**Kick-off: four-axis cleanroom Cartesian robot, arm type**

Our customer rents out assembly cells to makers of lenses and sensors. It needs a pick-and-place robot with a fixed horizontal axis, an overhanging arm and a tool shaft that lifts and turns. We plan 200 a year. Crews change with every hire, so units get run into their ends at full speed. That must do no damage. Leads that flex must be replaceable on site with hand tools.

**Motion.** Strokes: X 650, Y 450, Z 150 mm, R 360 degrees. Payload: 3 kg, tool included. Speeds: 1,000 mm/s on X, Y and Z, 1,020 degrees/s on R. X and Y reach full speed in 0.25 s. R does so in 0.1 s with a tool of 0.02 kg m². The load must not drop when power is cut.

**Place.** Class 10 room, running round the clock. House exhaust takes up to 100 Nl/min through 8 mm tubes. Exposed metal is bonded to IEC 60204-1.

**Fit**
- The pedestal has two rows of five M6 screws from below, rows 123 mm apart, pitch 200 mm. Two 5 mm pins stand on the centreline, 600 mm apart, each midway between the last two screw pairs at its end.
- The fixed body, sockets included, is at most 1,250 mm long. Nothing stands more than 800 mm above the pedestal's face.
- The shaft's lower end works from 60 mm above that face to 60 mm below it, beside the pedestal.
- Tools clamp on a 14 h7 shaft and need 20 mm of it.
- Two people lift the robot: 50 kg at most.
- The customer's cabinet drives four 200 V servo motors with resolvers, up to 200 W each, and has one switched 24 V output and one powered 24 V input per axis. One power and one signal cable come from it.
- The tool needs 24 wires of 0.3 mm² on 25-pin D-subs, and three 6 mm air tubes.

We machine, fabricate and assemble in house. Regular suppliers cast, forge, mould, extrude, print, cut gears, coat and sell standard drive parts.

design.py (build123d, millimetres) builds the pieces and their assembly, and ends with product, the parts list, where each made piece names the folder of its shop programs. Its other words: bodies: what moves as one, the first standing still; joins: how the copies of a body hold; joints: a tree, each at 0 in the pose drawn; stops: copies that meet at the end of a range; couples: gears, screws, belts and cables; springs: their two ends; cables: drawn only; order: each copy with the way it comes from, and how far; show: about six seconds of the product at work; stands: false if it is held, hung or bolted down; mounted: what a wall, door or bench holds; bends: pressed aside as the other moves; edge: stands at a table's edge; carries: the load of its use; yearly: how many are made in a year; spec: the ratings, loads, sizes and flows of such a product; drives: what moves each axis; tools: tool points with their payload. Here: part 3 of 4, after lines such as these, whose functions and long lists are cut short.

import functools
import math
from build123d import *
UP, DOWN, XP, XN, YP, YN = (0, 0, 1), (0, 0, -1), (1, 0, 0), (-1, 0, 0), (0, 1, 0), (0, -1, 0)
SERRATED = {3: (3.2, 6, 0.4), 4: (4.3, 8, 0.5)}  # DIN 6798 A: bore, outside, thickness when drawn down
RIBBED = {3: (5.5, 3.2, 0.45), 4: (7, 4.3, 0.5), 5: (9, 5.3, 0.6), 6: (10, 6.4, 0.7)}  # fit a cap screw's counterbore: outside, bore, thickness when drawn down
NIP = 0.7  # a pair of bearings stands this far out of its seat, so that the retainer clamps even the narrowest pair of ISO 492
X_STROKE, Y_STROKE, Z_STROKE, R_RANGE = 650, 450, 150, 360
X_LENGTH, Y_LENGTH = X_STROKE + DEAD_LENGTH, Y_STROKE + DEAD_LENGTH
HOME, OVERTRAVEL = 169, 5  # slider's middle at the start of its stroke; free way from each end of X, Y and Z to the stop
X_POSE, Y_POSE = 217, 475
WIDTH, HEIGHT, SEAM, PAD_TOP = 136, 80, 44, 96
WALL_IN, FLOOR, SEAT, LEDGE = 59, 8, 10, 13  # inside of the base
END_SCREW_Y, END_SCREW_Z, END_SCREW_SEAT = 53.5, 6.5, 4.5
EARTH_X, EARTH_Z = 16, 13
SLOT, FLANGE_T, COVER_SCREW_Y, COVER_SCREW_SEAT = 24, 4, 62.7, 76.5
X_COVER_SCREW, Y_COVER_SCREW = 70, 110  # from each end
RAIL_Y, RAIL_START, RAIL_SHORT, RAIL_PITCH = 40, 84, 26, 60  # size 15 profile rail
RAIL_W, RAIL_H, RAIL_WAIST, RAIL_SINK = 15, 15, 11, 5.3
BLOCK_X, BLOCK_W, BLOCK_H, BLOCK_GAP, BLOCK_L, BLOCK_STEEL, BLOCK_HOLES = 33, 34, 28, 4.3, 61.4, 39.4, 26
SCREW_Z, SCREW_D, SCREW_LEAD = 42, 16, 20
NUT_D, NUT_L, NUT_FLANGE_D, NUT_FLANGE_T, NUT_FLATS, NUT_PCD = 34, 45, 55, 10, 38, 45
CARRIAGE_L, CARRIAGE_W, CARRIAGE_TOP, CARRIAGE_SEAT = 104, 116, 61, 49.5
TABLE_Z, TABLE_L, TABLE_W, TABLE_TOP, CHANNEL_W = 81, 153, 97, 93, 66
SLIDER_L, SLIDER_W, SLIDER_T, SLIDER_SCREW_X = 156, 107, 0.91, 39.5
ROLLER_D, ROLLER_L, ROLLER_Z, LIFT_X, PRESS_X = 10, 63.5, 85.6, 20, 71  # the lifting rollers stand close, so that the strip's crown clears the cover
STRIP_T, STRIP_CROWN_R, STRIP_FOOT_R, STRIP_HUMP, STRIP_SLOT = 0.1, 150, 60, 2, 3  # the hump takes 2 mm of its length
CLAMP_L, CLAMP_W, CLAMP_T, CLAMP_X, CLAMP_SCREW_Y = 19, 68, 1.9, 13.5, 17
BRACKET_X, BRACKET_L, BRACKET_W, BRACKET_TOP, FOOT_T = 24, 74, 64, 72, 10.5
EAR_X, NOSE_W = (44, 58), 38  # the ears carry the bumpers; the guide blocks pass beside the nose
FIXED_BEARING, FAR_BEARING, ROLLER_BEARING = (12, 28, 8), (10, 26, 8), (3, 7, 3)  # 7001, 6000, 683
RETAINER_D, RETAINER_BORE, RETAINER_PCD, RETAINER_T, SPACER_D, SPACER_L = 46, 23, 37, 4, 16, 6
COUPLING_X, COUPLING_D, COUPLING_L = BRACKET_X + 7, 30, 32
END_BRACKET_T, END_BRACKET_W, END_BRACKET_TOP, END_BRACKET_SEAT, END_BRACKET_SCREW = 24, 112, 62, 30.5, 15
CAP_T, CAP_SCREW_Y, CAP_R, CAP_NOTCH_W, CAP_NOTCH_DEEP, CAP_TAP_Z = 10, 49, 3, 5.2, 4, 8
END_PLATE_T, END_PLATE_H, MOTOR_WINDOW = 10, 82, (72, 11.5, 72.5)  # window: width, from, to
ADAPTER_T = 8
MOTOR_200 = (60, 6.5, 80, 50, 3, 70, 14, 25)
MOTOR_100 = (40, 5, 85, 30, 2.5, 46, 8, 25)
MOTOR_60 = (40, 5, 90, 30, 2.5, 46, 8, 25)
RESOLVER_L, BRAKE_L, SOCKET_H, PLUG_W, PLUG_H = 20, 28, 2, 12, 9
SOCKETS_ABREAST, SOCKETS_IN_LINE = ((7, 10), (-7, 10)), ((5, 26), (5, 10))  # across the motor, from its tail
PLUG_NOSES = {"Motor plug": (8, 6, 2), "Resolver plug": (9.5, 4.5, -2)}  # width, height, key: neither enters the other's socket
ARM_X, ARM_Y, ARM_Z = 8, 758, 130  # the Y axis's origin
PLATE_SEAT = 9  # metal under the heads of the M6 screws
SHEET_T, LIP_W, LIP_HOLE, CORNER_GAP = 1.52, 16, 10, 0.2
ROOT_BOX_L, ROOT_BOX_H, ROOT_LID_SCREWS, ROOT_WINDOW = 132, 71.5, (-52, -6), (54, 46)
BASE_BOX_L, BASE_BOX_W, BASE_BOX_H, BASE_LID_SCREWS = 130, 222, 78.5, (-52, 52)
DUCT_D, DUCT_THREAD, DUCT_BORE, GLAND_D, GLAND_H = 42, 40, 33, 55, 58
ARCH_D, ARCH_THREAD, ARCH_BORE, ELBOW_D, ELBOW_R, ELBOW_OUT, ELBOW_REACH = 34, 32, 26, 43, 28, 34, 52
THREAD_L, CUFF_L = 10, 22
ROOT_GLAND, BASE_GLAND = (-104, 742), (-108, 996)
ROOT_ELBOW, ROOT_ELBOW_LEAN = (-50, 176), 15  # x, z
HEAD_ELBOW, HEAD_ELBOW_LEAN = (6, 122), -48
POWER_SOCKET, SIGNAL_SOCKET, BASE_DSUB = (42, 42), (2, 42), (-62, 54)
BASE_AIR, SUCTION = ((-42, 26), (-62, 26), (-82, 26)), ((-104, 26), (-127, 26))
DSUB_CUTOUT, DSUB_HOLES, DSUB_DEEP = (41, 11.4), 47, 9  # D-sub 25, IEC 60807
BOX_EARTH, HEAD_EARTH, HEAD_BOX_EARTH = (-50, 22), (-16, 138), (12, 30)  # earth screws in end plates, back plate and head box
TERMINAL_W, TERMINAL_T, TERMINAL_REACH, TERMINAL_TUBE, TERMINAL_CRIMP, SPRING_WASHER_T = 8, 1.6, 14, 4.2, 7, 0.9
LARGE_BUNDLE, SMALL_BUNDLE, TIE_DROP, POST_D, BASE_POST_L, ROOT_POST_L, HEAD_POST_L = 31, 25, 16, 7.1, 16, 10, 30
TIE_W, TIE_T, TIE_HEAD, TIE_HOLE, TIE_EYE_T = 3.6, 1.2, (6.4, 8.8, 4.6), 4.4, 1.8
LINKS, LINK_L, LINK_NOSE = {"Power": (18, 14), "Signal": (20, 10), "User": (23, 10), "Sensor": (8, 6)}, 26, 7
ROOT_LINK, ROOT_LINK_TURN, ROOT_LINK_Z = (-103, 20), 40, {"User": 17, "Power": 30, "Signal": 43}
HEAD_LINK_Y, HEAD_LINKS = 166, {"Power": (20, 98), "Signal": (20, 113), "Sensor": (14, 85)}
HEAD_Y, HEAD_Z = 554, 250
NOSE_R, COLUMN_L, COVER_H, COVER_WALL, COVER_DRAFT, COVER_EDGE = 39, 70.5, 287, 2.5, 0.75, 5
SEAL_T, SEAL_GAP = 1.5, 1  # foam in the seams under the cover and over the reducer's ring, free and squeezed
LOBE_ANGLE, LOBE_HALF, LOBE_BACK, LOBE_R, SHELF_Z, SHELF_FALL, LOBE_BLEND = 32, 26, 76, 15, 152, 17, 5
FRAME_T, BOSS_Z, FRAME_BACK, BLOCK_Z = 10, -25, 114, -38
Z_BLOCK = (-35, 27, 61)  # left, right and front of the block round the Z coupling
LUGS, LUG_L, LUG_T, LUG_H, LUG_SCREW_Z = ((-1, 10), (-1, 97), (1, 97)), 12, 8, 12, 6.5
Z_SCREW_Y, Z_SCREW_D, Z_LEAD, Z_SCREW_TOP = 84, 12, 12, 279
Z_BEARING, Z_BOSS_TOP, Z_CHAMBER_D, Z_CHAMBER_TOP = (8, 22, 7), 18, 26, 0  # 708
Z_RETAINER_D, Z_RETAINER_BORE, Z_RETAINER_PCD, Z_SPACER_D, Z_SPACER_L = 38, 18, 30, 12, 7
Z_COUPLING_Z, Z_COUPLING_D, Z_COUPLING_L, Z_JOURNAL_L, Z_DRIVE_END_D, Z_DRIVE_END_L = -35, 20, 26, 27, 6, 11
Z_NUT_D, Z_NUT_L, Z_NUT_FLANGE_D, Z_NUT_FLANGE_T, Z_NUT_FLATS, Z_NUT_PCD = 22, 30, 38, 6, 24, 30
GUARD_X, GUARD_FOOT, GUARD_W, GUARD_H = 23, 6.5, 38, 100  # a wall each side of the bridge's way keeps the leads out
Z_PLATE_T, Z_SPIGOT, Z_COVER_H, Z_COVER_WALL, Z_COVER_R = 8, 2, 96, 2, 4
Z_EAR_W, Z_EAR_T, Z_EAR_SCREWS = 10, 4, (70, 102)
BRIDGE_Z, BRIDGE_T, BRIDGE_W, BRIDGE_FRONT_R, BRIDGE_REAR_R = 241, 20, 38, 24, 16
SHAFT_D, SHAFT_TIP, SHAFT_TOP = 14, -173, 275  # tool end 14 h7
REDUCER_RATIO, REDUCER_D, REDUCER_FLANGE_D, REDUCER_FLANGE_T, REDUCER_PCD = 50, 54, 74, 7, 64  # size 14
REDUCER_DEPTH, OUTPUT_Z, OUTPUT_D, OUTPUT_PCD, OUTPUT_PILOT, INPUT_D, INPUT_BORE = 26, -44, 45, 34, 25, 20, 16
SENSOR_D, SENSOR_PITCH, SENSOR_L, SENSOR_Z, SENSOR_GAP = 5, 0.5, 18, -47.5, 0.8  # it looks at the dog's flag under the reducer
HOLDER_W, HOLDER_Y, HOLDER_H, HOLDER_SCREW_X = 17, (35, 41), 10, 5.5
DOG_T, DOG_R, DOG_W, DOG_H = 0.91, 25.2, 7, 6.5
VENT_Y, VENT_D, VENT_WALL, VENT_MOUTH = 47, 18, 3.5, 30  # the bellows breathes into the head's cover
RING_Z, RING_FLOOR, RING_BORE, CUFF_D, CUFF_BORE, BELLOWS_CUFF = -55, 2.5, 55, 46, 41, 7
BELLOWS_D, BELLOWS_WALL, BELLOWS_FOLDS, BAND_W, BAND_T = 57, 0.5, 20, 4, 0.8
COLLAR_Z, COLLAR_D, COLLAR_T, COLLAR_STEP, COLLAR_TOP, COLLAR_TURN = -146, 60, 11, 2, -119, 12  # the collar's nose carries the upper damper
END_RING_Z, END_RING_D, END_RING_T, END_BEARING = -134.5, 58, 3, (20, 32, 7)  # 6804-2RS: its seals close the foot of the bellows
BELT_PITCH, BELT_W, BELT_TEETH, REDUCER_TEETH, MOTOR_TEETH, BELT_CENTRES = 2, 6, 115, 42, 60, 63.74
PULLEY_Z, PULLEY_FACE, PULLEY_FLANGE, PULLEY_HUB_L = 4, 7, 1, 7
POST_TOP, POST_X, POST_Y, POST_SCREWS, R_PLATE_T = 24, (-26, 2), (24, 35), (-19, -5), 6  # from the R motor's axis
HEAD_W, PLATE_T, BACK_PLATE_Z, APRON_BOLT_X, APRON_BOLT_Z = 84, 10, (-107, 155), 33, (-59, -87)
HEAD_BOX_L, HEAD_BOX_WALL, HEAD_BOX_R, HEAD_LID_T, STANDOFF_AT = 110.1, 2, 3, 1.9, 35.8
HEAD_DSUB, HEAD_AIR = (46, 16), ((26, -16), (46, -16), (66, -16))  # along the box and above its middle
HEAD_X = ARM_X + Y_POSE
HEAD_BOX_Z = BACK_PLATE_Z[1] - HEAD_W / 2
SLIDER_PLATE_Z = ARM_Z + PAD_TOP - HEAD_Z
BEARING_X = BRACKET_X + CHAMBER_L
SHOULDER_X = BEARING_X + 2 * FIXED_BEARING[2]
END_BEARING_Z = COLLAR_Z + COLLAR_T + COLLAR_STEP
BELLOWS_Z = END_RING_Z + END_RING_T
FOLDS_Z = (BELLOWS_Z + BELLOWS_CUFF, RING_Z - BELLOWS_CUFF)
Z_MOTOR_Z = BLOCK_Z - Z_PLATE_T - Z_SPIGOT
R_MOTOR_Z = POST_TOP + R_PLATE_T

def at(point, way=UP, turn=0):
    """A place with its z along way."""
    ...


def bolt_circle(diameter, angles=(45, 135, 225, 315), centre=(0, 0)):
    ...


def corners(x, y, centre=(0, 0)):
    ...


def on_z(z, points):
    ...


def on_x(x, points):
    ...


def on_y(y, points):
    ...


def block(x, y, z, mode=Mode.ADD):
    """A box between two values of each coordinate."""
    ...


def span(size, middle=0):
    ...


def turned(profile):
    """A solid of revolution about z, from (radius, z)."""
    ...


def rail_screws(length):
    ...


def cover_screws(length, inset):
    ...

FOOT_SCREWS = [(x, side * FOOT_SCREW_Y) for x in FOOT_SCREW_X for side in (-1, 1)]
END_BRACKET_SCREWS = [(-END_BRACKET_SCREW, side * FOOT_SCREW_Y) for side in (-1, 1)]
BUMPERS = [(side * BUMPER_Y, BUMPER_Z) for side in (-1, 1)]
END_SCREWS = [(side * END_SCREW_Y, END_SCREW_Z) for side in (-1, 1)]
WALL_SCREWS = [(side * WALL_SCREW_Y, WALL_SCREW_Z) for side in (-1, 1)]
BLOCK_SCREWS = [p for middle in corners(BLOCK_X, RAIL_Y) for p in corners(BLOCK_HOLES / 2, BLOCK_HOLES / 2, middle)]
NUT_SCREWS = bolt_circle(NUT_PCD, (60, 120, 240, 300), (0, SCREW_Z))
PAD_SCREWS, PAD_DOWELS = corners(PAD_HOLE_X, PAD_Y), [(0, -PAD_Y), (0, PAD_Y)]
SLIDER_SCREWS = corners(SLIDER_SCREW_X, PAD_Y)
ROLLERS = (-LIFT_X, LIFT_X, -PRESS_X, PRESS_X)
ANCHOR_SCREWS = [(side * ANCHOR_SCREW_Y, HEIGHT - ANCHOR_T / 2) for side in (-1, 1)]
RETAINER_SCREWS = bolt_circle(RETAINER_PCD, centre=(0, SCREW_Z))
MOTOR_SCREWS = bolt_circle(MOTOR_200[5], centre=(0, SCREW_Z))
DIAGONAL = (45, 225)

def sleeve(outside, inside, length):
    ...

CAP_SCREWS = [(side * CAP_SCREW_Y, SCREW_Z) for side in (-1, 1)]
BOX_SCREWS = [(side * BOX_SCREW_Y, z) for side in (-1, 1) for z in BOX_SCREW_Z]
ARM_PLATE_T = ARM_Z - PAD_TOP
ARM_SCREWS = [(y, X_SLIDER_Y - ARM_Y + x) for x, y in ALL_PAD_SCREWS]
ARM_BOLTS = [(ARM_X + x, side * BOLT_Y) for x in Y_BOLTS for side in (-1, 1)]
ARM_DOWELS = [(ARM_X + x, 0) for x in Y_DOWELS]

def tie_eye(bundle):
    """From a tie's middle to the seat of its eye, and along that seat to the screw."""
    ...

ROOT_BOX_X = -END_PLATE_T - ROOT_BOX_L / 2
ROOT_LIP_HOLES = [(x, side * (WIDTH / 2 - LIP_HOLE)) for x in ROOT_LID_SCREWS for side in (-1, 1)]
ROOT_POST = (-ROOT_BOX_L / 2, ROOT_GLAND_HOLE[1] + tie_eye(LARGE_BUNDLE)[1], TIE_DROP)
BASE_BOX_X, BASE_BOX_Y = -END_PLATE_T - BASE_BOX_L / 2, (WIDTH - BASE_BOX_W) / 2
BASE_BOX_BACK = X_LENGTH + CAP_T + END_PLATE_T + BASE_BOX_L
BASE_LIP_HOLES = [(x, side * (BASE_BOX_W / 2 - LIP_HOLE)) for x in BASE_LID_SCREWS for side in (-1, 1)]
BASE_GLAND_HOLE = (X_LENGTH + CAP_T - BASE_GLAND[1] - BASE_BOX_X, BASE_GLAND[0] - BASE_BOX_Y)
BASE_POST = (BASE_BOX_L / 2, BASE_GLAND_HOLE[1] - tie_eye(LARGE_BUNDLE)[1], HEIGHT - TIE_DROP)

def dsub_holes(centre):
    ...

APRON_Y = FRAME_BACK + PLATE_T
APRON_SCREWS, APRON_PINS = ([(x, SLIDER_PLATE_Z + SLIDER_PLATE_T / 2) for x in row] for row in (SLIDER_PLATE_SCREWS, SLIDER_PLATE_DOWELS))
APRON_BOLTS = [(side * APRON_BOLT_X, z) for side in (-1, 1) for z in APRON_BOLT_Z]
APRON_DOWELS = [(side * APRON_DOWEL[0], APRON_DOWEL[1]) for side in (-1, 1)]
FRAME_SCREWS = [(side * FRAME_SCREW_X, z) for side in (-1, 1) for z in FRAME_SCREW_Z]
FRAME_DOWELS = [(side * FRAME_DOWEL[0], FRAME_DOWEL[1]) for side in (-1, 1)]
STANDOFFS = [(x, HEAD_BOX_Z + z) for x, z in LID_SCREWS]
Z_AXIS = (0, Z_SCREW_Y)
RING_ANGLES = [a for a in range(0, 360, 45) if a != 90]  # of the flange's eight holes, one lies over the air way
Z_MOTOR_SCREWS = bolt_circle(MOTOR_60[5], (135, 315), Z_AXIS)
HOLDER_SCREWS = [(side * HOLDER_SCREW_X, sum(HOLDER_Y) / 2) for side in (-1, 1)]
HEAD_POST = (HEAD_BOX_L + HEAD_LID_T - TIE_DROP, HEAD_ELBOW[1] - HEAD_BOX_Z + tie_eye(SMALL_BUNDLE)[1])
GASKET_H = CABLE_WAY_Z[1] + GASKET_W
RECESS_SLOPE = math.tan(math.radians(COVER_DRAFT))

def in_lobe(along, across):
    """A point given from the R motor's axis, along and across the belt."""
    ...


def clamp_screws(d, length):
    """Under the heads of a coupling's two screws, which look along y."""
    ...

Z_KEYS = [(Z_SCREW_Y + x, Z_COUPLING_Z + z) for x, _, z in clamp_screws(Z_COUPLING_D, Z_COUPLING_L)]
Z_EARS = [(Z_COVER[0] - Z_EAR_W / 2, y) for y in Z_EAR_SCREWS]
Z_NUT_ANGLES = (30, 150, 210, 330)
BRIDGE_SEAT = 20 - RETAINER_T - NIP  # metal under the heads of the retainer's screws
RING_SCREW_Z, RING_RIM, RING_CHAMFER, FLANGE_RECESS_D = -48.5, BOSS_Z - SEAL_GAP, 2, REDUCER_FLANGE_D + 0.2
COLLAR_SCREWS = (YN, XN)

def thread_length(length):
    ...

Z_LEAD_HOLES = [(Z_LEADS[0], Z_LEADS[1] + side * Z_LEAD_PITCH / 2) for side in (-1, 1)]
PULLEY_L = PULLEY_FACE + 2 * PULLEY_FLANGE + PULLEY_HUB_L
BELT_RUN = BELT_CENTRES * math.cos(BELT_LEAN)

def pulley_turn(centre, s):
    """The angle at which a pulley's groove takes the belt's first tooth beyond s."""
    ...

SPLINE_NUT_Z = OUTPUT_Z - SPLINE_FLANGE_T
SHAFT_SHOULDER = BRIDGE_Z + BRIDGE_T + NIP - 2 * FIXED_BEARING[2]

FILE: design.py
def make_bellows():
    root, tip, w = CUFF_D / 2, BELLOWS_D / 2, BELLOWS_WALL
    low, high = FOLDS_Z
    step = (high - low) / BELLOWS_FOLDS
    outside, inside = [], []
    for z in (low + k * step for k in range(1, BELLOWS_FOLDS)):
        outside += [(tip, z - 0.06), (root + w, z), (tip, z + 0.06)]
        inside += [(tip - w, z - w), (root, z - w), (root, z + w), (tip - w, z + w)]
    return turned([(root, low), (tip, low), *outside, (tip, high), (root, high), (root, high - w), (tip - w, high - w), *inside[::-1], (tip - w, low + w), (root, low + w)])


def make_bellows_band():
    r = CUFF_D / 2 + BELLOWS_WALL
    with BuildPart() as part:
        add(sleeve(2 * (r + BAND_T), 2 * r, BAND_W))
        block(span(20), (-r - 6, -r - 0.1), (0, BAND_W))  # the band's lock
    return part.part


# ================================================================ where every copy goes, in the order of assembly

PLACES, JOINS = {}, []
BODIES = {"frame": []}


class Bench:
    """Steps of assembly, given in the coordinates of one unit of the robot."""

    def __init__(self, frame, body):
        self.frame, self.body, self.steps = frame, body, []

    def point(self, p):
        return [round(v, 4) for v in (self.frame * Location(p)).position]

    def way(self, v):
        return [round(a - b, 4) for a, b in zip((self.frame * Location(v)).position, self.frame.position)]

    def place(self, piece, *spots, body=None):
        """New copies of a piece; returns their names."""
        names = []
        for spot in spots or [Location()]:
            PLACES.setdefault(piece, []).append(self.frame * spot)
            names.append(f"{piece}-{len(PLACES[piece])}")
        BODIES.setdefault(body or self.body, []).extend(names)
        return names

    def put(self, names, way=None, travel=0):
        """way is the side it comes from, or a list of moves from its place outward."""
        route = {"path": [self.way(move) for move in way]} if isinstance(way, list) else {"from": self.way(way), "travel": travel} if way else {}
        self.steps.append({"put": list(names), **route})
        return names

    def fit(self, piece, spots, way=None, travel=0, body=None):
        return self.put(self.place(piece, *spots, body=body), way, travel)

    def screws(self, piece, points, way, travel=45, body=None):
        return self.fit(piece, [at(p, way) for p in points], way, travel, body)

    def bonded(self, piece, d, points, way, travel=45):
        """Screws on serrated washers, which bite through the coat and earth what they hold."""
        self.screws(f"Serrated washer M{d}", points, way, travel)
        self.screws(piece, [Vector(p) + Vector(way) * SERRATED[d][2] for p in points], way, travel)

    def partly_bonded(self, piece, d, points, way, travel=45, count=1):
        """Screws through a coated piece; the first count of them have bare seats and ribbed washers, and earth it."""
        self.screws(f"Ribbed washer M{d}", points[:count], way, travel)
        self.screws(piece, [Vector(p) + Vector(way) * RIBBED[d][2] for p in points[:count]] + points[count:], way, travel)

    def dowels(self, size, points, way, host, depth, body=None):
        """Pins pressed depth into the face of host that looks along way."""
        join(self.fit(f"Dowel {size}", [at(p, way) * Pos(0, 0, -depth) for p in points], way, 30, body), host, "press")

    def bearing(self, kind, spot, way, travel, inner, outer):
        rings = self.place(f"{kind} inner ring", spot, body=inner) + self.place(f"{kind} outer ring", spot, body=outer)
        return self.put(rings, way, travel)

    def motor(self, kind, spot, way, travel, rotor, parts=("stator", "resolver")):
        case = [name for part in parts for name in self.place(f"{kind} {part}", spot)]
        return self.put(case + self.place(f"{kind} rotor", spot, body=rotor), way, travel)

    def plugs(self, motor, sockets, spot, host):
        """Power and resolver plug; returns the place of each."""
        spots = [spot * Pos(x, motor[0] / 2 + SOCKET_H, z - motor[2]) for x, z in sockets]
        names = [name for piece, place in zip(PLUG_NOSES, spots) for name in self.place(piece, place)]
        join(self.put(names, tuple((spot * Pos(YP)).position - spot.position), 6), host, "press")
        return [self.frame * s for s in spots]

    def link(self, kind, spot, route):
        """An in-line connector, which hangs on its leads; returns its place."""
        self.put(self.place(f"{kind} link socket", spot) + self.place(f"{kind} link plug", spot), route)
        return self.frame * spot

    def through_wall(self, piece, nut, points, way, wall, turn=0, onward=()):
        """Fittings from outside, and their locknuts from inside; onward is the rest of a nut's way out."""
        names = self.fit(piece, [at(p, way, turn) for p in points], way, 40)
        back = tuple(-v for v in way)
        self.fit(nut, [at(Vector(p) - Vector(way) * wall, back) for p in points], [tuple(16 * v for v in back), *onward])
        return names

    def dsub(self, centre, way, wall, onward):
        spot = at(centre, way)
        self.fit("User socket", [spot * Pos(0, 0, -wall)], [tuple(-10 * v for v in way), *onward])
        self.screws("Jack post", [(spot * Pos(x, y)).position for x, y in dsub_holes((0, 0))], way)

    def earth(self, point, way, turns, fastener, onward=()):
        """Ring terminals on a masked spot and a serrated washer, under a screw or nut of their own; returns their places."""
        route, under = [tuple(15 * v for v in way), *onward], SERRATED[4][2]
        seat = at(point, way) * Pos(0, 0, under + len(turns) * TERMINAL_T)
        spots = [at(point, way, turn) * Pos(0, 0, under + k * TERMINAL_T) for k, turn in enumerate(turns)]
        for piece, spot in (("Serrated washer M4", at(point, way)), *[("Earth terminal", spot) for spot in spots], ("Spring washer", seat), (fastener, seat * Pos(0, 0, SPRING_WASHER_T))):
            self.fit(piece, [spot], route)
        return [self.frame * spot for spot in spots]

    def tie(self, piece, bundle, post, side):
        """A cable tie, screwed to the end of a post that lies to this side of the bundle; returns the bundle's middle."""
        way, (seat, screw) = (post * Pos(UP)).position - post.position, tie_eye(bundle)
        middle = post.position + way * seat - Vector(side) * screw
        self.steps.append({"put": self.place(piece, Location(Plane(middle, x_dir=way, z_dir=-Vector(side)))), "in_place": "tied"})
        self.fit("Screw M4x10", [post * Pos(0, 0, TIE_EYE_T)], tuple(way), 15)
        return Vector(self.point(middle))

    def aside(self, body=None):
        return Bench(self.frame, body or self.body)

    def take(self, name, other, way, travel=0):
        """Puts in a group that was built aside."""
        self.steps.append({"group": name, "steps": other.steps})
        self.put([f"@{name}"], way, travel)


def join(names, host, how):
    JOINS.extend([name, host, how] for name in names)


JOINTS, COUPLES, STOPS, BENDS = [], [], [], []
PLUGS, EARTHS, TIES, JUNCTIONS, DRIVEN_BY = {}, {}, {}, {}, {}


def hinge(bench, name, on, point, axis):
    JOINTS.append({"name": name, "type": "hinge", "on": on, "moves": name, "at": bench.point(point), "axis": bench.way(axis)})


def wiring_box(b, axis):
    """The box over the motor's tail, with its nuts and fittings; returns the place of its lid and the lid's holes."""
    w = b.aside()
    if axis == "X":
        spot, height, lip_holes, inward = Pos(BASE_BOX_X, BASE_BOX_Y), BASE_BOX_H, BASE_LIP_HOLES, DOWN
        box, = w.fit("Base box", [spot])
        post, post_length, outside = spot * at(BASE_POST, XN), BASE_POST_L, XP
    else:
        spot, height, lip_holes, inward = Location((ROOT_BOX_X, 0, END_PLATE_H), (180, 0, 0)), ROOT_BOX_H, ROOT_LIP_HOLES, UP
        box, = w.fit("Root box", [spot])
        post, post_length, outside = spot * at(ROOT_POST, XP), ROOT_POST_L, XN
    join(w.fit(f"Clinch standoff M4x{post_length}", [post], outside, 20), box, "press")
    out = (0, 0, -100 * inward[2])
    for side in (-1, 1):
        nuts = [spot * at((x, y, height - SHEET_T), DOWN) for x, y in lip_holes if y * side > 0]
        join(w.fit("Clinch nut M3", nuts, [(0, 0, 4 * inward[2]), (0, 14 * side * inward[2], 0), out]), box, "press")
        nuts = [at((-END_PLATE_T - SHEET_T, y, z), XN) for y, z in BOX_SCREWS if y * side > 0]
        join(w.fit("Clinch nut M4", nuts, [(-8, 0, 0), (0, -14 * side, 0), out]), box, "press")
    if axis == "X":
        back = BASE_BOX_X - BASE_BOX_L / 2
        w.through_wall("Power socket", "Locknut M25", on_x(back, [POWER_SOCKET]), XN, SHEET_T, onward=[(0, -12, 0), out])
        w.through_wall("Signal socket", "Locknut M25", on_x(back, [SIGNAL_SOCKET]), XN, SHEET_T, onward=[out])
        w.through_wall("Air fitting", "Locknut M14", on_x(back, BASE_AIR), XN, SHEET_T, onward=[out])
        w.through_wall("Suction fitting", "Locknut M16", on_x(back, SUCTION), XN, SHEET_T, onward=[(0, 6, 0), out])
        w.dsub((back, *BASE_DSUB), XN, SHEET_T, [out])
    else:
        w.through_wall("Duct gland", "Locknut M40", [(ROOT_GLAND[0] - ARM_X, ROOT_GLAND[1] - ARM_Y, END_PLATE_H)], UP, SHEET_T)
        w.through_wall("Duct elbow", "Locknut M32", [(ROOT_ELBOW[0] - ARM_X, WIDTH / 2, ROOT_ELBOW[1] - ARM_Z)], YP, SHEET_T, ROOT_ELBOW_LEAN - 90)
    TIES[axis] = w.tie("Large cable tie", LARGE_BUNDLE, post * Pos(0, 0, post_length), YN)
    b.take(f"{axis} wiring box", w, XN, 150)
    b.screws("Screw M4x14", on_x(0, BOX_SCREWS), XP, 16)
    EARTHS[axis], = b.earth((-END_PLATE_T - SHEET_T, *BOX_EARTH), XN, [-90], "Screw M4x12", [(0, 10, 0), out])
    return spot * Pos(0, 0, height), lip_holes

def linear_axis(b, axis, length, stroke, pose, inset, earth_side):
    """One horizontal axis, from its base to its covers; returns the place of its wiring box's lid and the lid's holes."""
    fixed, slider, screw, here = b.body, f"{axis} slider", f"{axis} screw", Pos(pose, 0, 0)

    def on_slider(z, points):
        return [(pose + x, y, z) for x, y in points]

    # guides and carriage
    b.fit(f"{axis} base", [])
    b.fit(f"{axis} rail", [Pos(RAIL_START, side * RAIL_Y, SEAT) for side in (-1, 1)], UP, 50)
    b.screws("Screw M4x16", on_z(SEAT + RAIL_H - RAIL_SINK, rail_screws(length)), UP, 50)
    for x in (-BLOCK_X, BLOCK_X):
        b.fit(f"{axis} guide block", [Pos(pose + x, side * RAIL_Y, SEAT) for side in (-1, 1)], XP, length - pose + 80, slider)
    carriage, = b.fit("Carriage", [here], UP, 50, slider)  # pushed against the first rail's blocks while its screws are tightened
    b.screws("Screw M4x16", on_slider(CARRIAGE_SEAT, BLOCK_SCREWS), UP, 70, slider)

    # fixed bearings, ball screw and floating bearing
    m = b.aside()
    m.fit("Motor bracket", [Pos(BRACKET_X, 0, 0)])
    for k in (1, 0):  # back to back; the retainer clamps the outer rings, the locknut the inner ones
        m.bearing("Bearing 7001", at((BEARING_X + k * FIXED_BEARING[2], 0, SCREW_Z), XP), XN, 75, screw, fixed)
    m.fit("Bearing retainer", [at((BEARING_X, 0, SCREW_Z), XN)], XN, 60)
    m.screws("Screw M3x20", on_x(BEARING_X + 20 - RETAINER_T, RETAINER_SCREWS), XP)
    near_bumpers = m.screws("Near bumper", on_x(BRACKET_X + EAR_X[1], BUMPERS), XP, 30)
    b.take(f"{axis} motor bracket", m, UP, 75)
    b.screws("Screw M6x20", [(BRACKET_X + x, y, SEAT + FOOT_T) for x, y in FOOT_SCREWS], UP, 80)
    spindle, = b.place(f"{axis} ball screw", at((SHOULDER_X, 0, SCREW_Z), XP), body=screw)
    nut, = b.place(f"{axis} ball nut", at((pose + CARRIAGE_L / 2, 0, SCREW_Z), XP, 90), body=slider)
    b.put([spindle, nut], XP, length)
    b.screws("Screw M5x20", on_x(pose + CARRIAGE_L / 2 + NUT_FLANGE_T, NUT_SCREWS), XP, 45, slider)  # tightened last, with the carriage at the motor end
    b.fit("Bearing spacer", [at((BEARING_X, 0, SCREW_Z), XN)], XN, 100, screw)
    b.fit("Locknut M12", [at((BEARING_X - SPACER_L, 0, SCREW_Z), XN)], XN, 100, screw)
    e = b.aside()
    e.fit("End bracket", [Pos(length, 0, 0)])
    far_bumpers = e.screws("Far bumper", on_x(length - END_BRACKET_T, BUMPERS), XN, 12)
    b.take(f"{axis} end bracket", e, XP, 60)
    b.partly_bonded("Screw M6x30", 6, [(length + x, y, END_BRACKET_SEAT) for x, y in END_BRACKET_SCREWS], UP, 80)
    far = SHOULDER_X + thread_length(length)
    floating = b.bearing("Bearing 6000", at((far, 0, SCREW_Z), XP), XP, 30, screw, fixed)
    join(b.fit("Circlip 10", [at((far + FAR_BEARING[2], 0, SCREW_Z), XP)], XP, 30, screw), spindle, "snap")  # opened with pliers
    join(floating[:1], spindle, "press")

    # coupling and motor
    hub = at((COUPLING_X, 0, SCREW_Z), XP)
    coupling, = b.fit(f"{axis} coupling", [hub], XN, 90, screw)
    if axis == "X":
        motor, spot = MOTOR_200, at((BRACKET_X, 0, SCREW_Z), XP, -90)
        parts = b.motor("X motor", spot, XN, 70, screw)
        b.screws("Screw M4x16", on_x(BRACKET_X - motor[1], MOTOR_SCREWS), XN, 100)
    else:
        b.fit("Motor adapter", [at((BRACKET_X, 0, SCREW_Z), XP)], XN, 50)
        b.screws("Screw M4x16", on_x(BRACKET_X - ADAPTER_T, MOTOR_SCREWS), XN, 50)
        motor, spot = MOTOR_100, at((BRACKET_X - ADAPTER_T, 0, SCREW_Z), XP, 90)
        parts = b.motor("Y motor", spot, XN, 70, screw)
        b.screws("Screw M4x12", on_x(BRACKET_X - ADAPTER_T - motor[1], bolt_circle(motor[5], DIAGONAL, (0, SCREW_Z))), XN, 100)
    b.screws("Screw M3x10", [(hub * Pos(p)).position for p in clamp_screws(COUPLING_D, COUPLING_L)], UP, 50, screw)
    join([spindle, parts[-1]], coupling, "clamp")
    DRIVEN_BY[axis] = [parts[0], parts[-1]]

    # motor end
    p = b.aside()
    p.fit("End plate", [])
    p.fit("Strip anchor", [Location()], XP, 10)
    p.screws("Screw M3x12", on_x(-6, ANCHOR_SCREWS), XN)
    b.take(f"{axis} end plate", p, XN, 100)
    b.bonded("Screw M4x14", 4, on_x(-END_SCREW_SEAT, END_SCREWS), XN, 70)
    b.screws("Screw M3x12", on_x(-6, WALL_SCREWS), XN, 70)
    lid = wiring_box(b, axis)
    PLUGS[axis] = b.plugs(motor, SOCKETS_ABREAST, spot, parts[1])

    # side covers, which slide in under the table
    magnets = []
    for spot, way in ((Location(), YP), (Location((length, 0, 0), (0, 0, 180)), YN)):
        c = b.aside()
        cover, = c.fit(f"{axis} side cover", [spot])
        magnets += c.fit(f"{axis} magnet strip", [spot], UP, 10)
        join(magnets[-1:], cover, "glue")
        b.take(f"{axis} side cover {len(magnets)}", c, way, 60)
    b.partly_bonded("Screw M3x40", 3, [(x, side * COVER_SCREW_Y, COVER_SCREW_SEAT) for x in cover_screws(length, inset) for side in (-1, 1)], UP, 50, 2)  # one in each cover

    # rollers and sealing strip
    def roller(k):
        name, middle = f"{axis} roller {k + 1}", (pose + ROLLERS[k], 0, ROLLER_Z)
        r = b.aside(name)
        body, = r.fit("Roller", [at(middle, YP)])
        rings = [r.bearing("Bearing 683", at(middle, way) * Pos(0, 0, ROLLER_L / 2 - ROLLER_BEARING[2]), way, 8, slider, name) for way in (YP, YN)]
        b.take(name, r, UP, 25)
        pins = [pin for way in (YP, YN) for pin in b.fit("Roller pin", [at(middle, way) * Location((0, 0, TABLE_W / 2), (180, 0, 0))], way, 45, slider)]
        join(pins, carriage, "press")
        join([outer for _, outer in rings], body, "press")
        hinge(b, name, slider, middle, YP)
        return [body, *pins]

    rollers = roller(0) + roller(1)
    band, = b.fit(f"{axis} strip", [Location()], UP, 25)
    join(magnets, band, "magnet")
    rollers += roller(2) + roller(3)
    b.fit("Strip clamp", [Pos(x, 0, HEIGHT + STRIP_T) for x in (CLAMP_X, length - CLAMP_X)], UP, 20)
    b.screws("Button screw M3x8", on_z(HEIGHT + STRIP_T + CLAMP_T, corners(length / 2 - CLAMP_X, CLAMP_SCREW_Y, (length / 2, 0))), UP)
    hood, = b.fit("Slider cover", [Location((pose, 0, TABLE_TOP + SLIDER_T), (180, 0, 0))], UP, 20, slider)
    b.screws("Button screw M3x6", on_slider(TABLE_TOP + SLIDER_T, SLIDER_SCREWS), UP, 20, slider)
    b.dowels("5x16", on_slider(PAD_TOP, PAD_DOWELS), UP, carriage, 7.5, slider)
    b.fit("End cap", [Pos(length, 0, 0)], XP, 20)
    b.partly_bonded("Screw M4x12", 4, on_x(length + 5, CAP_SCREWS), XP)
    b.bonded("Earth screw", 3, [(EARTH_X, earth_side * WIDTH / 2, EARTH_Z)], (0, earth_side, 0))

    ends = [HOME - OVERTRAVEL - pose, HOME + stroke + OVERTRAVEL - pose]  # from stop to stop; the controller keeps to the stroke
    JOINTS.append({"name": axis, "type": "slide", "on": fixed, "moves": slider, "at": b.point((pose, 0, SCREW_Z)), "axis": b.way(XP), "range": ends})
    hinge(b, screw, fixed, (SHOULDER_X, 0, SCREW_Z), XP)
    COUPLES.append({"follows": screw, "drive": axis, "ratio": -360 / SCREW_LEAD, "between": [spindle, nut], "unit": True})
    STOPS.extend({"joint": axis, "at": end, "between": [carriage, bumpers[0]]} for end, bumpers in zip(ends, (near_bumpers, far_bumpers)))
    BENDS.extend([band, other] for other in (*rollers, hood, carriage))
    return lid


def head(h):
    """The ZR unit, from its frame to its back plate."""
    frame, = h.fit("Head frame", [])

    # R: reducer, spline nut and origin sensor
    housing, = h.place("Reducer housing")
    output, = h.place("Reducer output", body="spline nut")
    wave, = h.place("Reducer input", body="reducer input")
    h.put([housing, output, wave], DOWN, 65)
    spline_nut, = h.fit("Spline nut", [Location()], DOWN, 20, "spline nut")
    h.fit("Origin dog", [Location((0, 0, SPLINE_NUT_Z - DOG_T), (0, 0, 90))], DOWN, 50, "spline nut")
    h.screws("Screw M3x12", on_z(SPLINE_NUT_Z - DOG_T, bolt_circle(OUTPUT_PCD)), DOWN, 60, "spline nut")
    r = h.aside()
    ring, = r.fit("Reducer ring", [])
    s = r.aside()
    holder, = s.fit("Sensor holder", [])
    sensor, = s.fit("Origin sensor", [at((0, DOG_R + SENSOR_GAP, SENSOR_Z), YP)], YP, 20)
    join([sensor], holder, "glue")  # threadlocker, here and under the nut
    join(s.fit("Sensor nut", [at((0, HOLDER_Y[1], SENSOR_Z), YP)], YP, 10), sensor, "glue")
    r.take("origin sensor", s, UP, 35)
    r.screws("Button screw M3x8", on_z(RING_Z, HOLDER_SCREWS), DOWN)
    join(r.fit("Ring gasket", [Pos(0, 0, RING_RIM)], UP, 10), ring, "glue")  # by its adhesive back
    h.take("reducer ring", r, DOWN, 80)
    h.partly_bonded("Screw M3x30", 3, on_z(RING_SCREW_Z, bolt_circle(REDUCER_PCD, RING_ANGLES)), DOWN, 80)

    # R: pulleys, motor and belt
    def pulley(bench, piece, centre, turn, shaft, body, way):
        spot = Location((*centre, PULLEY_Z), (0, 0, LOBE_ANGLE + turn))
        name, = bench.fit(piece, [spot], way, 30, body)
        for side in (XP, YP):
            out = tuple((spot * Pos(side)).position - spot.position)
            bench.screws("Set screw M3x4", [Vector(*centre, PULLEY_Z + PULLEY_L - PULLEY_HUB_L / 2) + Vector(out) * (shaft / 2 + 4)], out, 12, body)
        return name

    driven = pulley(h, "Reducer pulley", (0, 0), pulley_turn(0, BELT_TEETH * BELT_PITCH - 18), INPUT_D, "reducer input", UP)
    m, lobe = h.aside(), Location((*in_lobe(0, 0), 0), (0, 0, LOBE_ANGLE))
    m.fit("R motor plate", [lobe * Pos(0, 0, POST_TOP)])
    r_spot = lobe * Location((0, 0, R_MOTOR_Z), (0, 180, 0))
    r_motor = m.motor("R motor", r_spot, UP, 35, "R rotor")
    m.screws("Screw M4x10", [(lobe * Pos(x, y, R_MOTOR_Z + MOTOR_100[1])).position for x, y in bolt_circle(MOTOR_100[5], DIAGONAL)], UP, 100)
    driver = pulley(m, "Motor pulley", in_lobe(0, 0), pulley_turn(BELT_CENTRES, BELT_RUN + 30), MOTOR_100[6], "R rotor", DOWN)
    h.take("R motor", m, UP, 40)
    belt = h.place("Timing belt", Location((0, 0, PULLEY_Z + PULLEY_FLANGE + PULLEY_FACE / 2), (0, 0, LOBE_ANGLE)))
    h.steps.append({"put": belt, "in_place": "wound"})  # the belt is endless: it is slipped over both pulleys while the motor's plate is loose
    h.screws("Screw M4x14", [(*in_lobe(x, sum(POST_Y) / 2), R_MOTOR_Z) for x in POST_SCREWS], UP, 110)
    PLUGS["R"] = h.plugs(MOTOR_100, SOCKETS_IN_LINE, r_spot, r_motor[1])

    # Z: bearings, screw, coupling and motor
    bearing_z = Z_BOSS_TOP - 2 * Z_BEARING[2]
    for k in (0, 1):
        h.bearing("Bearing 708", Pos(*Z_AXIS, bearing_z + k * Z_BEARING[2]), UP, 120, "Z screw", h.body)
    retainer, = h.fit("Z retainer", [Pos(*Z_AXIS, Z_BOSS_TOP)], UP, 120)
    h.fit("Lead guard", [Location((*Z_AXIS, Z_BOSS_TOP + RETAINER_T), (0, 0, turn)) for turn in (0, 180)], UP, 120)
    h.screws("Screw M3x12", on_z(Z_BOSS_TOP + RETAINER_T + SHEET_T, bolt_circle(Z_RETAINER_PCD, centre=Z_AXIS)), UP, 120)
    low_damper, = h.fit("Lower damper", [Pos(*Z_AXIS, Z_BOSS_TOP + RETAINER_T)], UP, 120)
    join([low_damper], retainer, "press")
    spindle, = h.fit("Z ball screw", [Pos(*Z_AXIS, Z_BOSS_TOP)], UP, 150, "Z screw")
    h.fit("Z spacer", [Pos(*Z_AXIS, bearing_z - Z_SPACER_L)], DOWN, 60, "Z screw")
    h.fit("Locknut M8", [at((*Z_AXIS, bearing_z - Z_SPACER_L), DOWN)], DOWN, 60, "Z screw")
    hub = Location((*Z_AXIS, Z_COUPLING_Z), (0, 0, 90))
    coupling, = h.fit("Z coupling", [hub], DOWN, 60, "Z screw")
    p = h.aside()
    plate, = p.fit("Z motor plate", [Pos(0, 0, BLOCK_Z)])
    join(p.fit("Cable bush", [Pos(0, 0, BLOCK_Z)], UP, 15), plate, "press")
    h.take("Z motor plate", p, DOWN, 60)
    z_spot = Location((*Z_AXIS, Z_MOTOR_Z), (0, 0, 90))
    z_motor = h.motor("Z motor", z_spot, DOWN, 70, "Z screw", ("stator", "resolver", "brake"))
    h.screws("Screw M4x22", on_z(Z_MOTOR_Z - MOTOR_60[1], Z_MOTOR_SCREWS), DOWN, 110)
    h.screws("Screw M2.5x8", [(hub * Pos(p)).position for p in clamp_screws(Z_COUPLING_D, Z_COUPLING_L)], XN, 60, "Z screw")
    h.screws("Set screw M6x6", on_x(Z_BLOCK[0], Z_KEYS), XN, 15)  # plugs, set with thread sealant
    PLUGS["Z"] = h.plugs(MOTOR_60, SOCKETS_ABREAST, z_spot, z_motor[1])
    join([spindle, z_motor[-1]], coupling, "clamp")

    # spline shaft and bridge
    shaft, = h.fit("Spline shaft", [Location()], DOWN, 420, "spline shaft")
    g, top = h.aside("Z bridge"), BRIDGE_Z + BRIDGE_T
    g.fit("Bridge", [Pos(0, 0, BRIDGE_Z)])
    for k in (0, 1):  # back to back
        g.bearing("Bearing 7001", Pos(0, 0, SHAFT_SHOULDER + k * FIXED_BEARING[2]), UP, 20, "spline shaft", "Z bridge")
    g.fit("Bearing retainer", [Pos(0, 0, top + NIP)], UP, 10)
    g.screws("Screw M3x20", on_z(top - BRIDGE_SEAT, bolt_circle(RETAINER_PCD)), DOWN)
    h.take("bridge", g, UP, 40)
    h.fit("Bearing spacer", [Pos(0, 0, top + NIP)], UP, 20, "spline shaft")
    h.fit("Locknut M12", [Pos(0, 0, top + NIP + SPACER_L)], UP, 20, "spline shaft")
    z_nut, = h.fit("Z ball nut", [Pos(*Z_AXIS, top)], UP, 45, "Z bridge")
    h.screws("Screw M3x12", on_z(top + Z_NUT_FLANGE_T, bolt_circle(Z_NUT_PCD, Z_NUT_ANGLES, Z_AXIS)), UP, 30, "Z bridge")

    # bellows and stop collar
    high_damper, = h.fit("Upper damper", [Pos(0, 0, COLLAR_TOP)], DOWN, 85, "spline shaft")
    join([high_damper], shaft, "press")
    cuffs = h.place("Bellows cuff", Pos(0, 0, FOLDS_Z[1])) + h.place("Bellows cuff", Pos(0, 0, BELLOWS_Z), body="Z bridge")
    h.put(h.place("Bellows") + cuffs, DOWN, 125)
    c = h.aside("spline shaft")
    collar, = c.fit("Stop collar", [Rot(0, 0, COLLAR_TURN)])
    end_ring, = c.fit("Bellows ring", [Location()], UP, 35, "Z bridge")
    inner, outer = c.bearing("Bearing 6804", Pos(0, 0, END_BEARING_Z), UP, 35, "spline shaft", "Z bridge")
    join(c.fit("Circlip 20", [Pos(0, 0, END_BEARING_Z + END_BEARING[2])], UP, 30), collar, "snap")  # opened with pliers
    join([inner], collar, "press")
    join([outer], end_ring, "press")
    h.take("stop collar", c, DOWN, 85)
    for way in COLLAR_SCREWS:
        out = tuple((Rot(0, 0, COLLAR_TURN) * Pos(way)).position)
        h.screws("Set screw M5x20", [Vector(0, 0, COLLAR_Z + COLLAR_T / 2) + Vector(out) * (SHAFT_D / 2 + 20)], out, 30, "spline shaft")
    bands = h.place("Bellows band", Location((0, 0, RING_Z - BELLOWS_CUFF + 1), (0, 0, 30))) + h.place("Bellows band", Location((0, 0, BELLOWS_Z + 0.5), (0, 0, 90)), body="Z bridge")
    h.steps.append({"put": bands, "in_place": "tied"})
    for cuff, band, spigot in zip(cuffs, bands, (ring, end_ring)):
        JOINS.extend([[cuff, spigot, "press"], [band, cuff, "clamp"]])  # a cuff is stretched over its spigot

    # back plate
    h.dowels("4x12", on_y(FRAME_BACK, FRAME_DOWELS), YP, frame, 5.5)
    back_plate, = h.fit("Back plate", [Pos(0, FRAME_BACK, 0)], YP, 20)
    h.partly_bonded("Screw M5x12", 5, on_y(FRAME_BACK + 4, FRAME_SCREWS), YP)

    low, high = -Z_STROKE - OVERTRAVEL, OVERTRAVEL  # from stop to stop
    JOINTS.extend([{"name": "Z", "type": "slide", "on": h.body, "moves": "Z bridge", "at": h.point((0, 0, BRIDGE_Z)), "axis": UP, "range": [low, high]},
                   {"name": "R", "type": "hinge", "on": "Z bridge", "moves": "spline shaft", "at": h.point((0, 0, BRIDGE_Z)), "axis": UP, "range": span(R_RANGE)}])
    for name, point in (("Z screw", (*Z_AXIS, Z_BOSS_TOP)), ("spline nut", (0, 0, OUTPUT_Z)), ("reducer input", (0, 0, BOSS_Z)), ("R rotor", (*in_lobe(0, 0), R_MOTOR_Z))):
        hinge(h, name, h.body, point, UP)
    COUPLES.extend([{"follows": "Z screw", "drive": "Z", "ratio": -360 / Z_LEAD, "between": [spindle, z_nut], "unit": True},
                    {"follows": "spline nut", "drive": "R", "ratio": 1, "between": [spline_nut, shaft], "unit": True},
                    {"follows": "reducer input", "drive": "spline nut", "ratio": -REDUCER_RATIO, "between": [wave, output], "unit": True},
                    {"follows": "R rotor", "drive": "reducer input", "between": [driver, driven], "belt": belt[0]}])
    STOPS.extend([{"joint": "Z", "at": low, "between": [z_nut, low_damper]}, {"joint": "Z", "at": high, "between": [high_damper, spline_nut]}])
    DRIVEN_BY.update(Z=[z_motor[0], z_motor[-1]], R=[r_motor[0], r_motor[-1]])
    return frame, back_plate


def close_head(h, frame, back_plate):
    """Covers and the rear wiring box, once the head hangs on the arm."""
    h.fit("Z motor cover", [Pos(0, 0, BLOCK_Z - Z_PLATE_T)], DOWN, 100)
    h.screws("Screw M3x10", on_z(BLOCK_Z - Z_PLATE_T - Z_EAR_T, Z_EARS), DOWN, 20)
    join(h.fit("Seam gasket", [Location()], UP, 290), frame, "glue")
    gasket = h.fit("Cover gasket", [Location((0, FRAME_BACK + GASKET_H * RECESS_SLOPE, 0), (90 + COVER_DRAFT, 0, 0))], [(0, -3, 0.5), (0, 0, 160)])
    join(gasket, back_plate, "glue")  # by its adhesive back
    h.fit("Head cover", [Pos(0, 0, SEAL_GAP)], [(0, -1, 0), (0, -1.7, 130), (0, 0, 160)])  # lowered clear of the gasket, then pushed back on it
    for side, y in LUGS:
        h.screws("Button screw M3x10", [(side * (NOSE_R - 0.05), y, LUG_SCREW_Z)], (side, 0, 0), 15)
    EARTHS["head"], EARTHS["link"] = h.earth((HEAD_EARTH[0], APRON_Y, HEAD_EARTH[1]), YP, [90, 0], "Screw M4x12")
    for kind, (x, z) in HEAD_LINKS.items():
        JUNCTIONS["head", kind] = h.link(kind, Location((x, HEAD_LINK_Y, z), (0, 0, -90)), [(0, 70, 0)])
    h.screws("Standoff", on_y(APRON_Y, STANDOFFS), YP, 20)
    w = h.aside()
    w.fit("Head box", [Pos(0, APRON_Y, HEAD_BOX_Z)])
    w.through_wall("Air fitting", "Locknut M14", [(-HEAD_W / 2, APRON_Y + y, HEAD_BOX_Z + z) for y, z in HEAD_AIR], XN, HEAD_BOX_WALL)
    w.dsub((-HEAD_W / 2, APRON_Y + HEAD_DSUB[0], HEAD_BOX_Z + HEAD_DSUB[1]), XN, HEAD_BOX_WALL, [(0, HEAD_BOX_L, 0)])
    post, stud = [at((-HEAD_W / 2, APRON_Y + y, HEAD_BOX_Z + z), XP) for y, z in (HEAD_POST, HEAD_BOX_EARTH)]
    t = w.aside()
    t.fit("Tie standoff", [post * Pos(0, 0, HEAD_BOX_WALL)])
    TIES["head"] = t.tie("Small cable tie", SMALL_BUNDLE, post * Pos(0, 0, HEAD_BOX_WALL + HEAD_POST_L), UP)
    w.take("head tie", t, [(3, 0, 0), (0, 30, 0)])
    w.screws("Screw M4x10", [post.position], XN)
    w.bonded("Screw M4x12", 4, [stud.position], XN)
    EARTHS["head box"], = w.earth((stud * Pos(0, 0, HEAD_BOX_WALL)).position, XP, [0], "Nut M4", [(0, -40, 0)])
    h.take("head box", w, YP, 120)
    lid, back = h.aside(), APRON_Y + HEAD_BOX_L
    lid.fit("Head box lid", [at((0, back, HEAD_BOX_Z), YP)])
    lid.through_wall("Duct elbow", "Locknut M32", on_y(back + HEAD_LID_T, [HEAD_ELBOW]), YP, HEAD_LID_T, HEAD_ELBOW_LEAN - 90)
    h.take("head box lid", lid, YP, 20)
    h.bonded("Screw M4x10", 4, on_y(back + HEAD_LID_T, STANDOFFS), YP, 15)


def robot():
    """The whole order of assembly; returns the benches of the X axis and the head."""
    x = Bench(Location((0, X_LENGTH + CAP_T, 0), (0, 0, -90)), "frame")
    y = Bench(Pos(ARM_X, ARM_Y, ARM_Z), "X slider")
    h = Bench(Pos(HEAD_X, HEAD_Y, HEAD_Z), "Y slider")
    base_lid, base_holes = linear_axis(x, "X", X_LENGTH, X_STROKE, X_POSE, X_COVER_SCREW, 1)
    a = Bench(Pos(0, ARM_Y, ARM_Z), "X slider")
    a.steps = x.steps
    plate, = a.fit("Arm plate", [Location()], UP, 20)
    a.partly_bonded("Screw M6x20", 6, on_z(PLATE_SEAT - ARM_PLATE_T, ARM_SCREWS), UP, 50)
    a.dowels("5x16", on_z(0, ARM_DOWELS), UP, plate, 8.5)
    root_lid, root_holes = linear_axis(y, "Y", Y_LENGTH, Y_STROKE, Y_POSE, Y_COVER_SCREW, -1)
    for kind, z in list(ROOT_LINK_Z.items())[::-1]:
        JUNCTIONS["root", kind] = y.link(kind, Location((*ROOT_LINK, z), (0, 0, ROOT_LINK_TURN)), [(0, 0, -60)])
    y.fit("Root box lid", [root_lid], DOWN, 20)
    y.bonded("Button screw M3x6", 3, [(root_lid * Pos(*p, SHEET_T)).position for p in root_holes], DOWN, 20)
    a.take("Y axis", y, UP, 20)
    a.partly_bonded("Screw M6x20", 6, on_z(-PLATE_SEAT, ARM_BOLTS), DOWN)

    frame, back_plate = head(h)
    s = Bench(h.frame, "Y slider")
    s.steps = x.steps
    slider_plate, = s.fit("Slider plate", [Pos(0, ARM_Y - HEAD_Y, SLIDER_PLATE_Z)], UP, 20)
    s.partly_bonded("Screw M6x20", 6, [(u, ARM_Y - HEAD_Y + v, SLIDER_PLATE_Z + PLATE_SEAT) for u, v in PAD_SCREWS], UP)
    s.dowels("5x16", on_y(APRON_Y + PLATE_T, APRON_PINS), YN, slider_plate, 9)
    apron, = s.fit("Apron", [Pos(0, APRON_Y, 0)], YN, 20)
    s.partly_bonded("Screw M5x16", 5, on_y(APRON_Y + PLATE_T - 4, APRON_SCREWS), YN)
    s.dowels("5x16", on_y(APRON_Y, APRON_DOWELS), YN, apron, 9)
    s.take("head", h, YN, 20)
    for side in (-1, 1):
        seats, route = [at((x, APRON_Y - 3.5, z), YN) for x, z in APRON_BOLTS if x * side > 0], [(0, -20, 0), (70 * side, 0, 0)]
        s.fit("Ribbed washer M6", seats, route)
        s.fit("Screw M6x12", [seat * Pos(0, 0, RIBBED[6][2]) for seat in seats], route)
    close_head(s, frame, back_plate)

    lid = x.aside()
    lid.fit("Base box lid", [base_lid])
    lid.through_wall("Duct gland", "Locknut M40", [(base_lid * Pos(*BASE_GLAND_HOLE, SHEET_T)).position], UP, SHEET_T)
    x.take("base box lid", lid, UP, 20)
    x.bonded("Button screw M3x6", 3, [(base_lid * Pos(*p, SHEET_T)).position for p in base_holes], UP, 20)
    return x, h


X_BENCH, HEAD_BENCH = robot()


def copies(name, piece):
    return [place * piece for place in PLACES[name]]


# ================================================================ ducts and harness

def station(body, point, way):
    return body, Vector(point), Vector(way).normalized()


def in_head(point, way):
    return station("Y slider", HEAD_BENCH.point(point), way)


def elbow_way(body, x, y, z, lean):
    """From the inner end of an elbow's thread to its mouth."""
    mouth, out, start = Vector(math.sin(math.radians(lean)), 0, math.cos(math.radians(lean))), Vector(YP), Vector(x, y + ELBOW_OUT - ELBOW_R, z)
    arc = [station(body, start + out * ELBOW_R * math.sin(a) + mouth * ELBOW_R * (1 - math.cos(a)), out * math.cos(a) + mouth * math.sin(a)) for a in (0, math.pi / 4, math.pi / 2)]
    return [station(body, (x, y - THREAD_L, z), YP), *arc, station(body, start + out * ELBOW_R + mouth * ELBOW_REACH, mouth)]


def backward(stations):
    return [(body, point, -way) for body, point, way in stations[::-1]]


ROOT_TOP, HEAD_LID_Y = ARM_Z + END_PLATE_H, HEAD_Y + APRON_Y + HEAD_BOX_L + HEAD_LID_T
TALL_DUCT = [station("frame", (*BASE_GLAND, HEIGHT + GLAND_H), UP), station("frame", (-108, 1042, 294), (0, 0.35, 0.94)), station("frame", (-107, 1085, 472), UP),
             station("frame", (-106, 1022, 611), (0, -0.75, 0.66)), station("X slider", (-104, 800, 613), (0, -0.68, -0.73)),
             station("X slider", (-104, 735, 437), DOWN), station("X slider", (*ROOT_GLAND, ROOT_TOP + GLAND_H), DOWN)]
ROOT_ELBOW_WAY = elbow_way("X slider", ROOT_ELBOW[0], ARM_Y + WIDTH / 2, ROOT_ELBOW[1], ROOT_ELBOW_LEAN)
HEAD_ELBOW_WAY = backward(elbow_way("Y slider", HEAD_X + HEAD_ELBOW[0], HEAD_LID_Y, HEAD_Z + HEAD_ELBOW[1], HEAD_ELBOW_LEAN))
# The arch bows backward: of its 735 mm, the far end of the Y stroke needs 705
ARCH_DUCT = [ROOT_ELBOW_WAY[-1], station("X slider", (20, 970, 418), (0.68, 0.51, 0.52)), station("Y slider", (305, 900, 465), (0.78, -0.63, -0.05)), HEAD_ELBOW_WAY[0]]
TO_ROOT = [station("frame", TIES["X"] - (0, 0, TIE_W), UP), *TALL_DUCT, station("X slider", TIES["Y"] - (0, 0, TIE_W), DOWN)]
TO_HEAD = [*ROOT_ELBOW_WAY[:-1], *ARCH_DUCT, *HEAD_ELBOW_WAY[1:], station("Y slider", TIES["head"] - (0, TIE_W, 0), YN)]
# Each line's place in the bundle: x and y at the foot of the tall duct, x and z at the start of the arched one
IN_TALL = {"user": (-4, 10.5), "Z0": (-11.5, 5.5), "R0": (-6, 3), "earth": (-11, 0.5), "Z1": (-11, -4.5), "R1": (-5.5, -4), "sensor": (-8, -9), "suction": (2, 3.5),
           "air0": (7.5, -3), "air1": (1, -4.5), "air2": (2.5, -11), "Y0": (4, 11.5), "Y1": (9.5, 7.5), "Y earth": (12.5, 2)}
IN_ARCH = {"user": (-3.5, -7.5), "Z0": (-9.5, -2.5), "R0": (-4, -0.5), "earth": (-9, 2.5), "Z1": (-7, 6.5), "R1": (-2, 4.5), "sensor": (-3, 10), "suction": (5, -6.5),
           "air0": (9, 1), "air1": (2.5, 0.5), "air2": (4, 8)}


def beside(trunk, across):
    """A line that keeps its place in the bundle, without twist, along the trunk."""
    line = []
    for k, (body, point, way) in enumerate(trunk):
        last = trunk[max(k - 1, 0)][2]
        across -= (last + way) * (across.dot(way) / (1 + last.dot(way)))
        line.append((body, point + across, way))
    return line


def tall(name):
    return beside(TO_ROOT, Vector(*IN_TALL[name], 0))


def arch(name):
    return beside(TO_HEAD, Vector(IN_ARCH[name][0], 0, IN_ARCH[name][1]))


def in_root(point, way):
    return station("X slider", Vector(ARM_X, ARM_Y, ARM_Z) + Vector(point), way)


def at_link(box, kind, end, y=0):
    """Where a lead enters (end -1) or leaves (end 1) an in-line connector."""
    spot = JUNCTIONS[box, kind]
    return station("X slider" if box == "root" else "Y slider", (spot * Pos(end * LINK_L / 2, y, 0)).position, (spot * Pos(XP)).position - spot.position)


def at_plug(axis, k, body, way):
    """Where a lead enters a motor's plug; way is the side of the plug, in its own coordinates."""
    spot = PLUGS[axis][k]
    end = (spot * Pos(Vector(0, PLUG_H / 2, 0) + Vector(way) * (PLUG_H if way == YP else PLUG_W) / 2)).position
    return station(body, end, spot.position - (spot * Pos(way)).position)


def at_terminal(box, body):
    spot = EARTHS[box]
    return station(body, (spot * Pos(TERMINAL_REACH, 0, TERMINAL_TUBE / 2)).position, spot.position - (spot * Pos(XP)).position)


def from_back(place, depth):
    return station("frame", (place[0], BASE_BOX_BACK - depth, place[1]), YN)


def from_socket(socket, dx, dz, across):
    """From a round socket's pins across the base box, to lie under the tall duct."""
    x, z = socket[0] + dx, socket[1] + dz
    return [from_back((x, z), 14), station("frame", (x - 45, across, z - 3), (-1, -0.2, -0.08))]


def cable(d, finish, *stations):
    return {"d": d, "finish": finish, "through": [[body, [round(v, 2) for v in point], [round(v, 3) for v in way]] for body, point, way in stations]}


def to_head(d, finish, start, name, kind, y, *end):
    """A lead through the tall duct to its connector in the root box, and another from there through the arched duct."""
    return [cable(d, finish, *start, *tall(name), at_link("root", kind, -1, y)), cable(d, finish, at_link("root", kind, 1, y), *arch(name), *end)]


def tube(d, finish, place, name, z, *end):
    """A tube runs through both ducts in one length, and is pushed into its fittings."""
    return cable(d, finish, from_back(place, 14), *tall(name), in_root((-81, 14, z), (0.6, 0.8, 0)), *arch(name), *end)

def harness():
    black, grey, green, clear = "black rubber", "#70747a plastic", "#7ab51d plastic", GUARD_X + 3.5
    lines = [cable(DUCT_D, "#161616 plastic", *TALL_DUCT), cable(ARCH_D, "#161616 plastic", *ARCH_DUCT)]
    for k, (socket, finish, kind) in enumerate(((POWER_SOCKET, black, "Power"), (SIGNAL_SOCKET, grey, "Signal"))):
        lines.append(cable(5, finish, from_back((socket[0] + 6, socket[1] + 5), 14), at_plug("X", k, "frame", DOWN)))
        lines.append(cable(5, finish, *from_socket(socket, 0, -7, 1026 + 6 * k), *tall(f"Y{k}"), at_plug("Y", k, "X slider", DOWN)))
        lines += to_head(5, finish, from_socket(socket, -6, 4, 1038 + 6 * k), f"Z{k}", kind, 0.5, at_link("head", kind, -1, -3))
        lines += to_head(5, finish, from_socket(socket, 6, -3, 1014 + 6 * k), f"R{k}", kind, -5.5, at_link("head", kind, -1, 3))
        z = HEAD_LINKS[kind][1] - 2
        lines.append(cable(5, finish, at_link("head", kind, 1, -3), in_head((-24.5, 113, z), (-0.15, -1, -0.1)), in_head((-clear, 100, z - 3), (0, -1, -0.4)), in_head((-clear, Z_LEAD_HOLES[1 - k][1], 40), DOWN),
                           in_head((*Z_LEAD_HOLES[1 - k], 0), DOWN), in_head((*Z_LEAD_HOLES[1 - k], Z_MOTOR_Z - 10), DOWN), at_plug("Z", k, "Y slider", UP)))
        lines.append(cable(5, finish, at_link("head", kind, 1, 3), in_head((24.5, 113, z), (0.1, -1, 0)), in_head((clear, 100, z), YN), in_head((clear, 80, z - 3), (0, -1, -0.1)), at_plug("R", k, "Y slider", YP)))
    lines += to_head(2.5, grey, from_socket(SIGNAL_SOCKET, 0, 0, 1049), "sensor", "Signal", 6, at_link("head", "Sensor", -1))
    lines.append(cable(2.5, grey, at_link("head", "Sensor", 1), in_head((-25, 113, 84), (-0.2, -1, 0)), in_head((-31, 96, 76), (0, -0.7, -0.7)), in_head((-31, 62, 42), (0.1, -0.7, -0.7)),
                       in_head((0, VENT_Y + 6, 0), DOWN), in_head((0, VENT_Y + 6, SENSOR_Z + 9), DOWN), in_head((0, DOG_R + SENSOR_GAP + SENSOR_L, SENSOR_Z), YN)))
    lines += to_head(8, grey, [from_back(BASE_DSUB, SHEET_T + DSUB_DEEP), station("frame", (-80, 1030, 32), (-0.55, -0.8, -0.2))], "user", "User", 0,
                     in_head((HEAD_BOX_WALL + DSUB_DEEP - HEAD_W / 2, APRON_Y + HEAD_DSUB[0], HEAD_BOX_Z + HEAD_DSUB[1]), XN))
    for k, (place, (y, z)) in enumerate(zip(BASE_AIR, HEAD_AIR)):
        lines.append(tube(6, "#2f6fd0 plastic", place, f"air{k}", 29 + 7 * k, in_head((14 - HEAD_W / 2, APRON_Y + y, HEAD_BOX_Z + z), XN)))
    lines.append(tube(8, "#e8e8e0 plastic", SUCTION[1], "suction", 21, in_head((12, 165, 128), YN)))  # it ends open, behind the cable way into the head's cover
    lines += to_head(3.5, green, from_socket(POWER_SOCKET, 0, 0, 1058), "earth", "Power", 6, in_head((-6, 165, 113), (-0.3, -1, -0.2)), in_head((-15, 139, 110), (-0.1, -1, 0.2)), at_terminal("head", "Y slider"))
    return [*lines,
            cable(3.5, green, from_back((POWER_SOCKET[0], POWER_SOCKET[1] + 8), 14), station("frame", (-10, 1035, 62), (-1, -0.6, 0)), station("frame", (-50, 978, 52), (0, -0.9, -0.3)), at_terminal("X", "frame")),
            cable(3.5, green, *from_socket(POWER_SOCKET, -7, -3, 1053), *tall("Y earth"), in_root((-80, -42, 44), (1, -0.5, 0)), in_root((-30, -50, 51), XP), at_terminal("Y", "X slider")),
            cable(3.5, green, *backward([at_terminal("link", "Y slider")]), in_head((14, 148, 142), YP), in_head((-12, 172, 146), XN), at_terminal("head box", "Y slider"))]


# ================================================================ the list of pieces

ANODISED, NATURAL, BLACK = "#d4d4dc anodised aluminium", "#d2d0c2 anodised aluminium", "#1c1c1e anodised aluminium"
PAINTED, BRIGHT, POLISHED = "#a9adb5 paint", "aluminium", "#cfcdbf polished stainless steel"
A6061, A6063, A5052 = "aluminium 6061-T6", "aluminium 6063-T6", "aluminium 5052-H32"
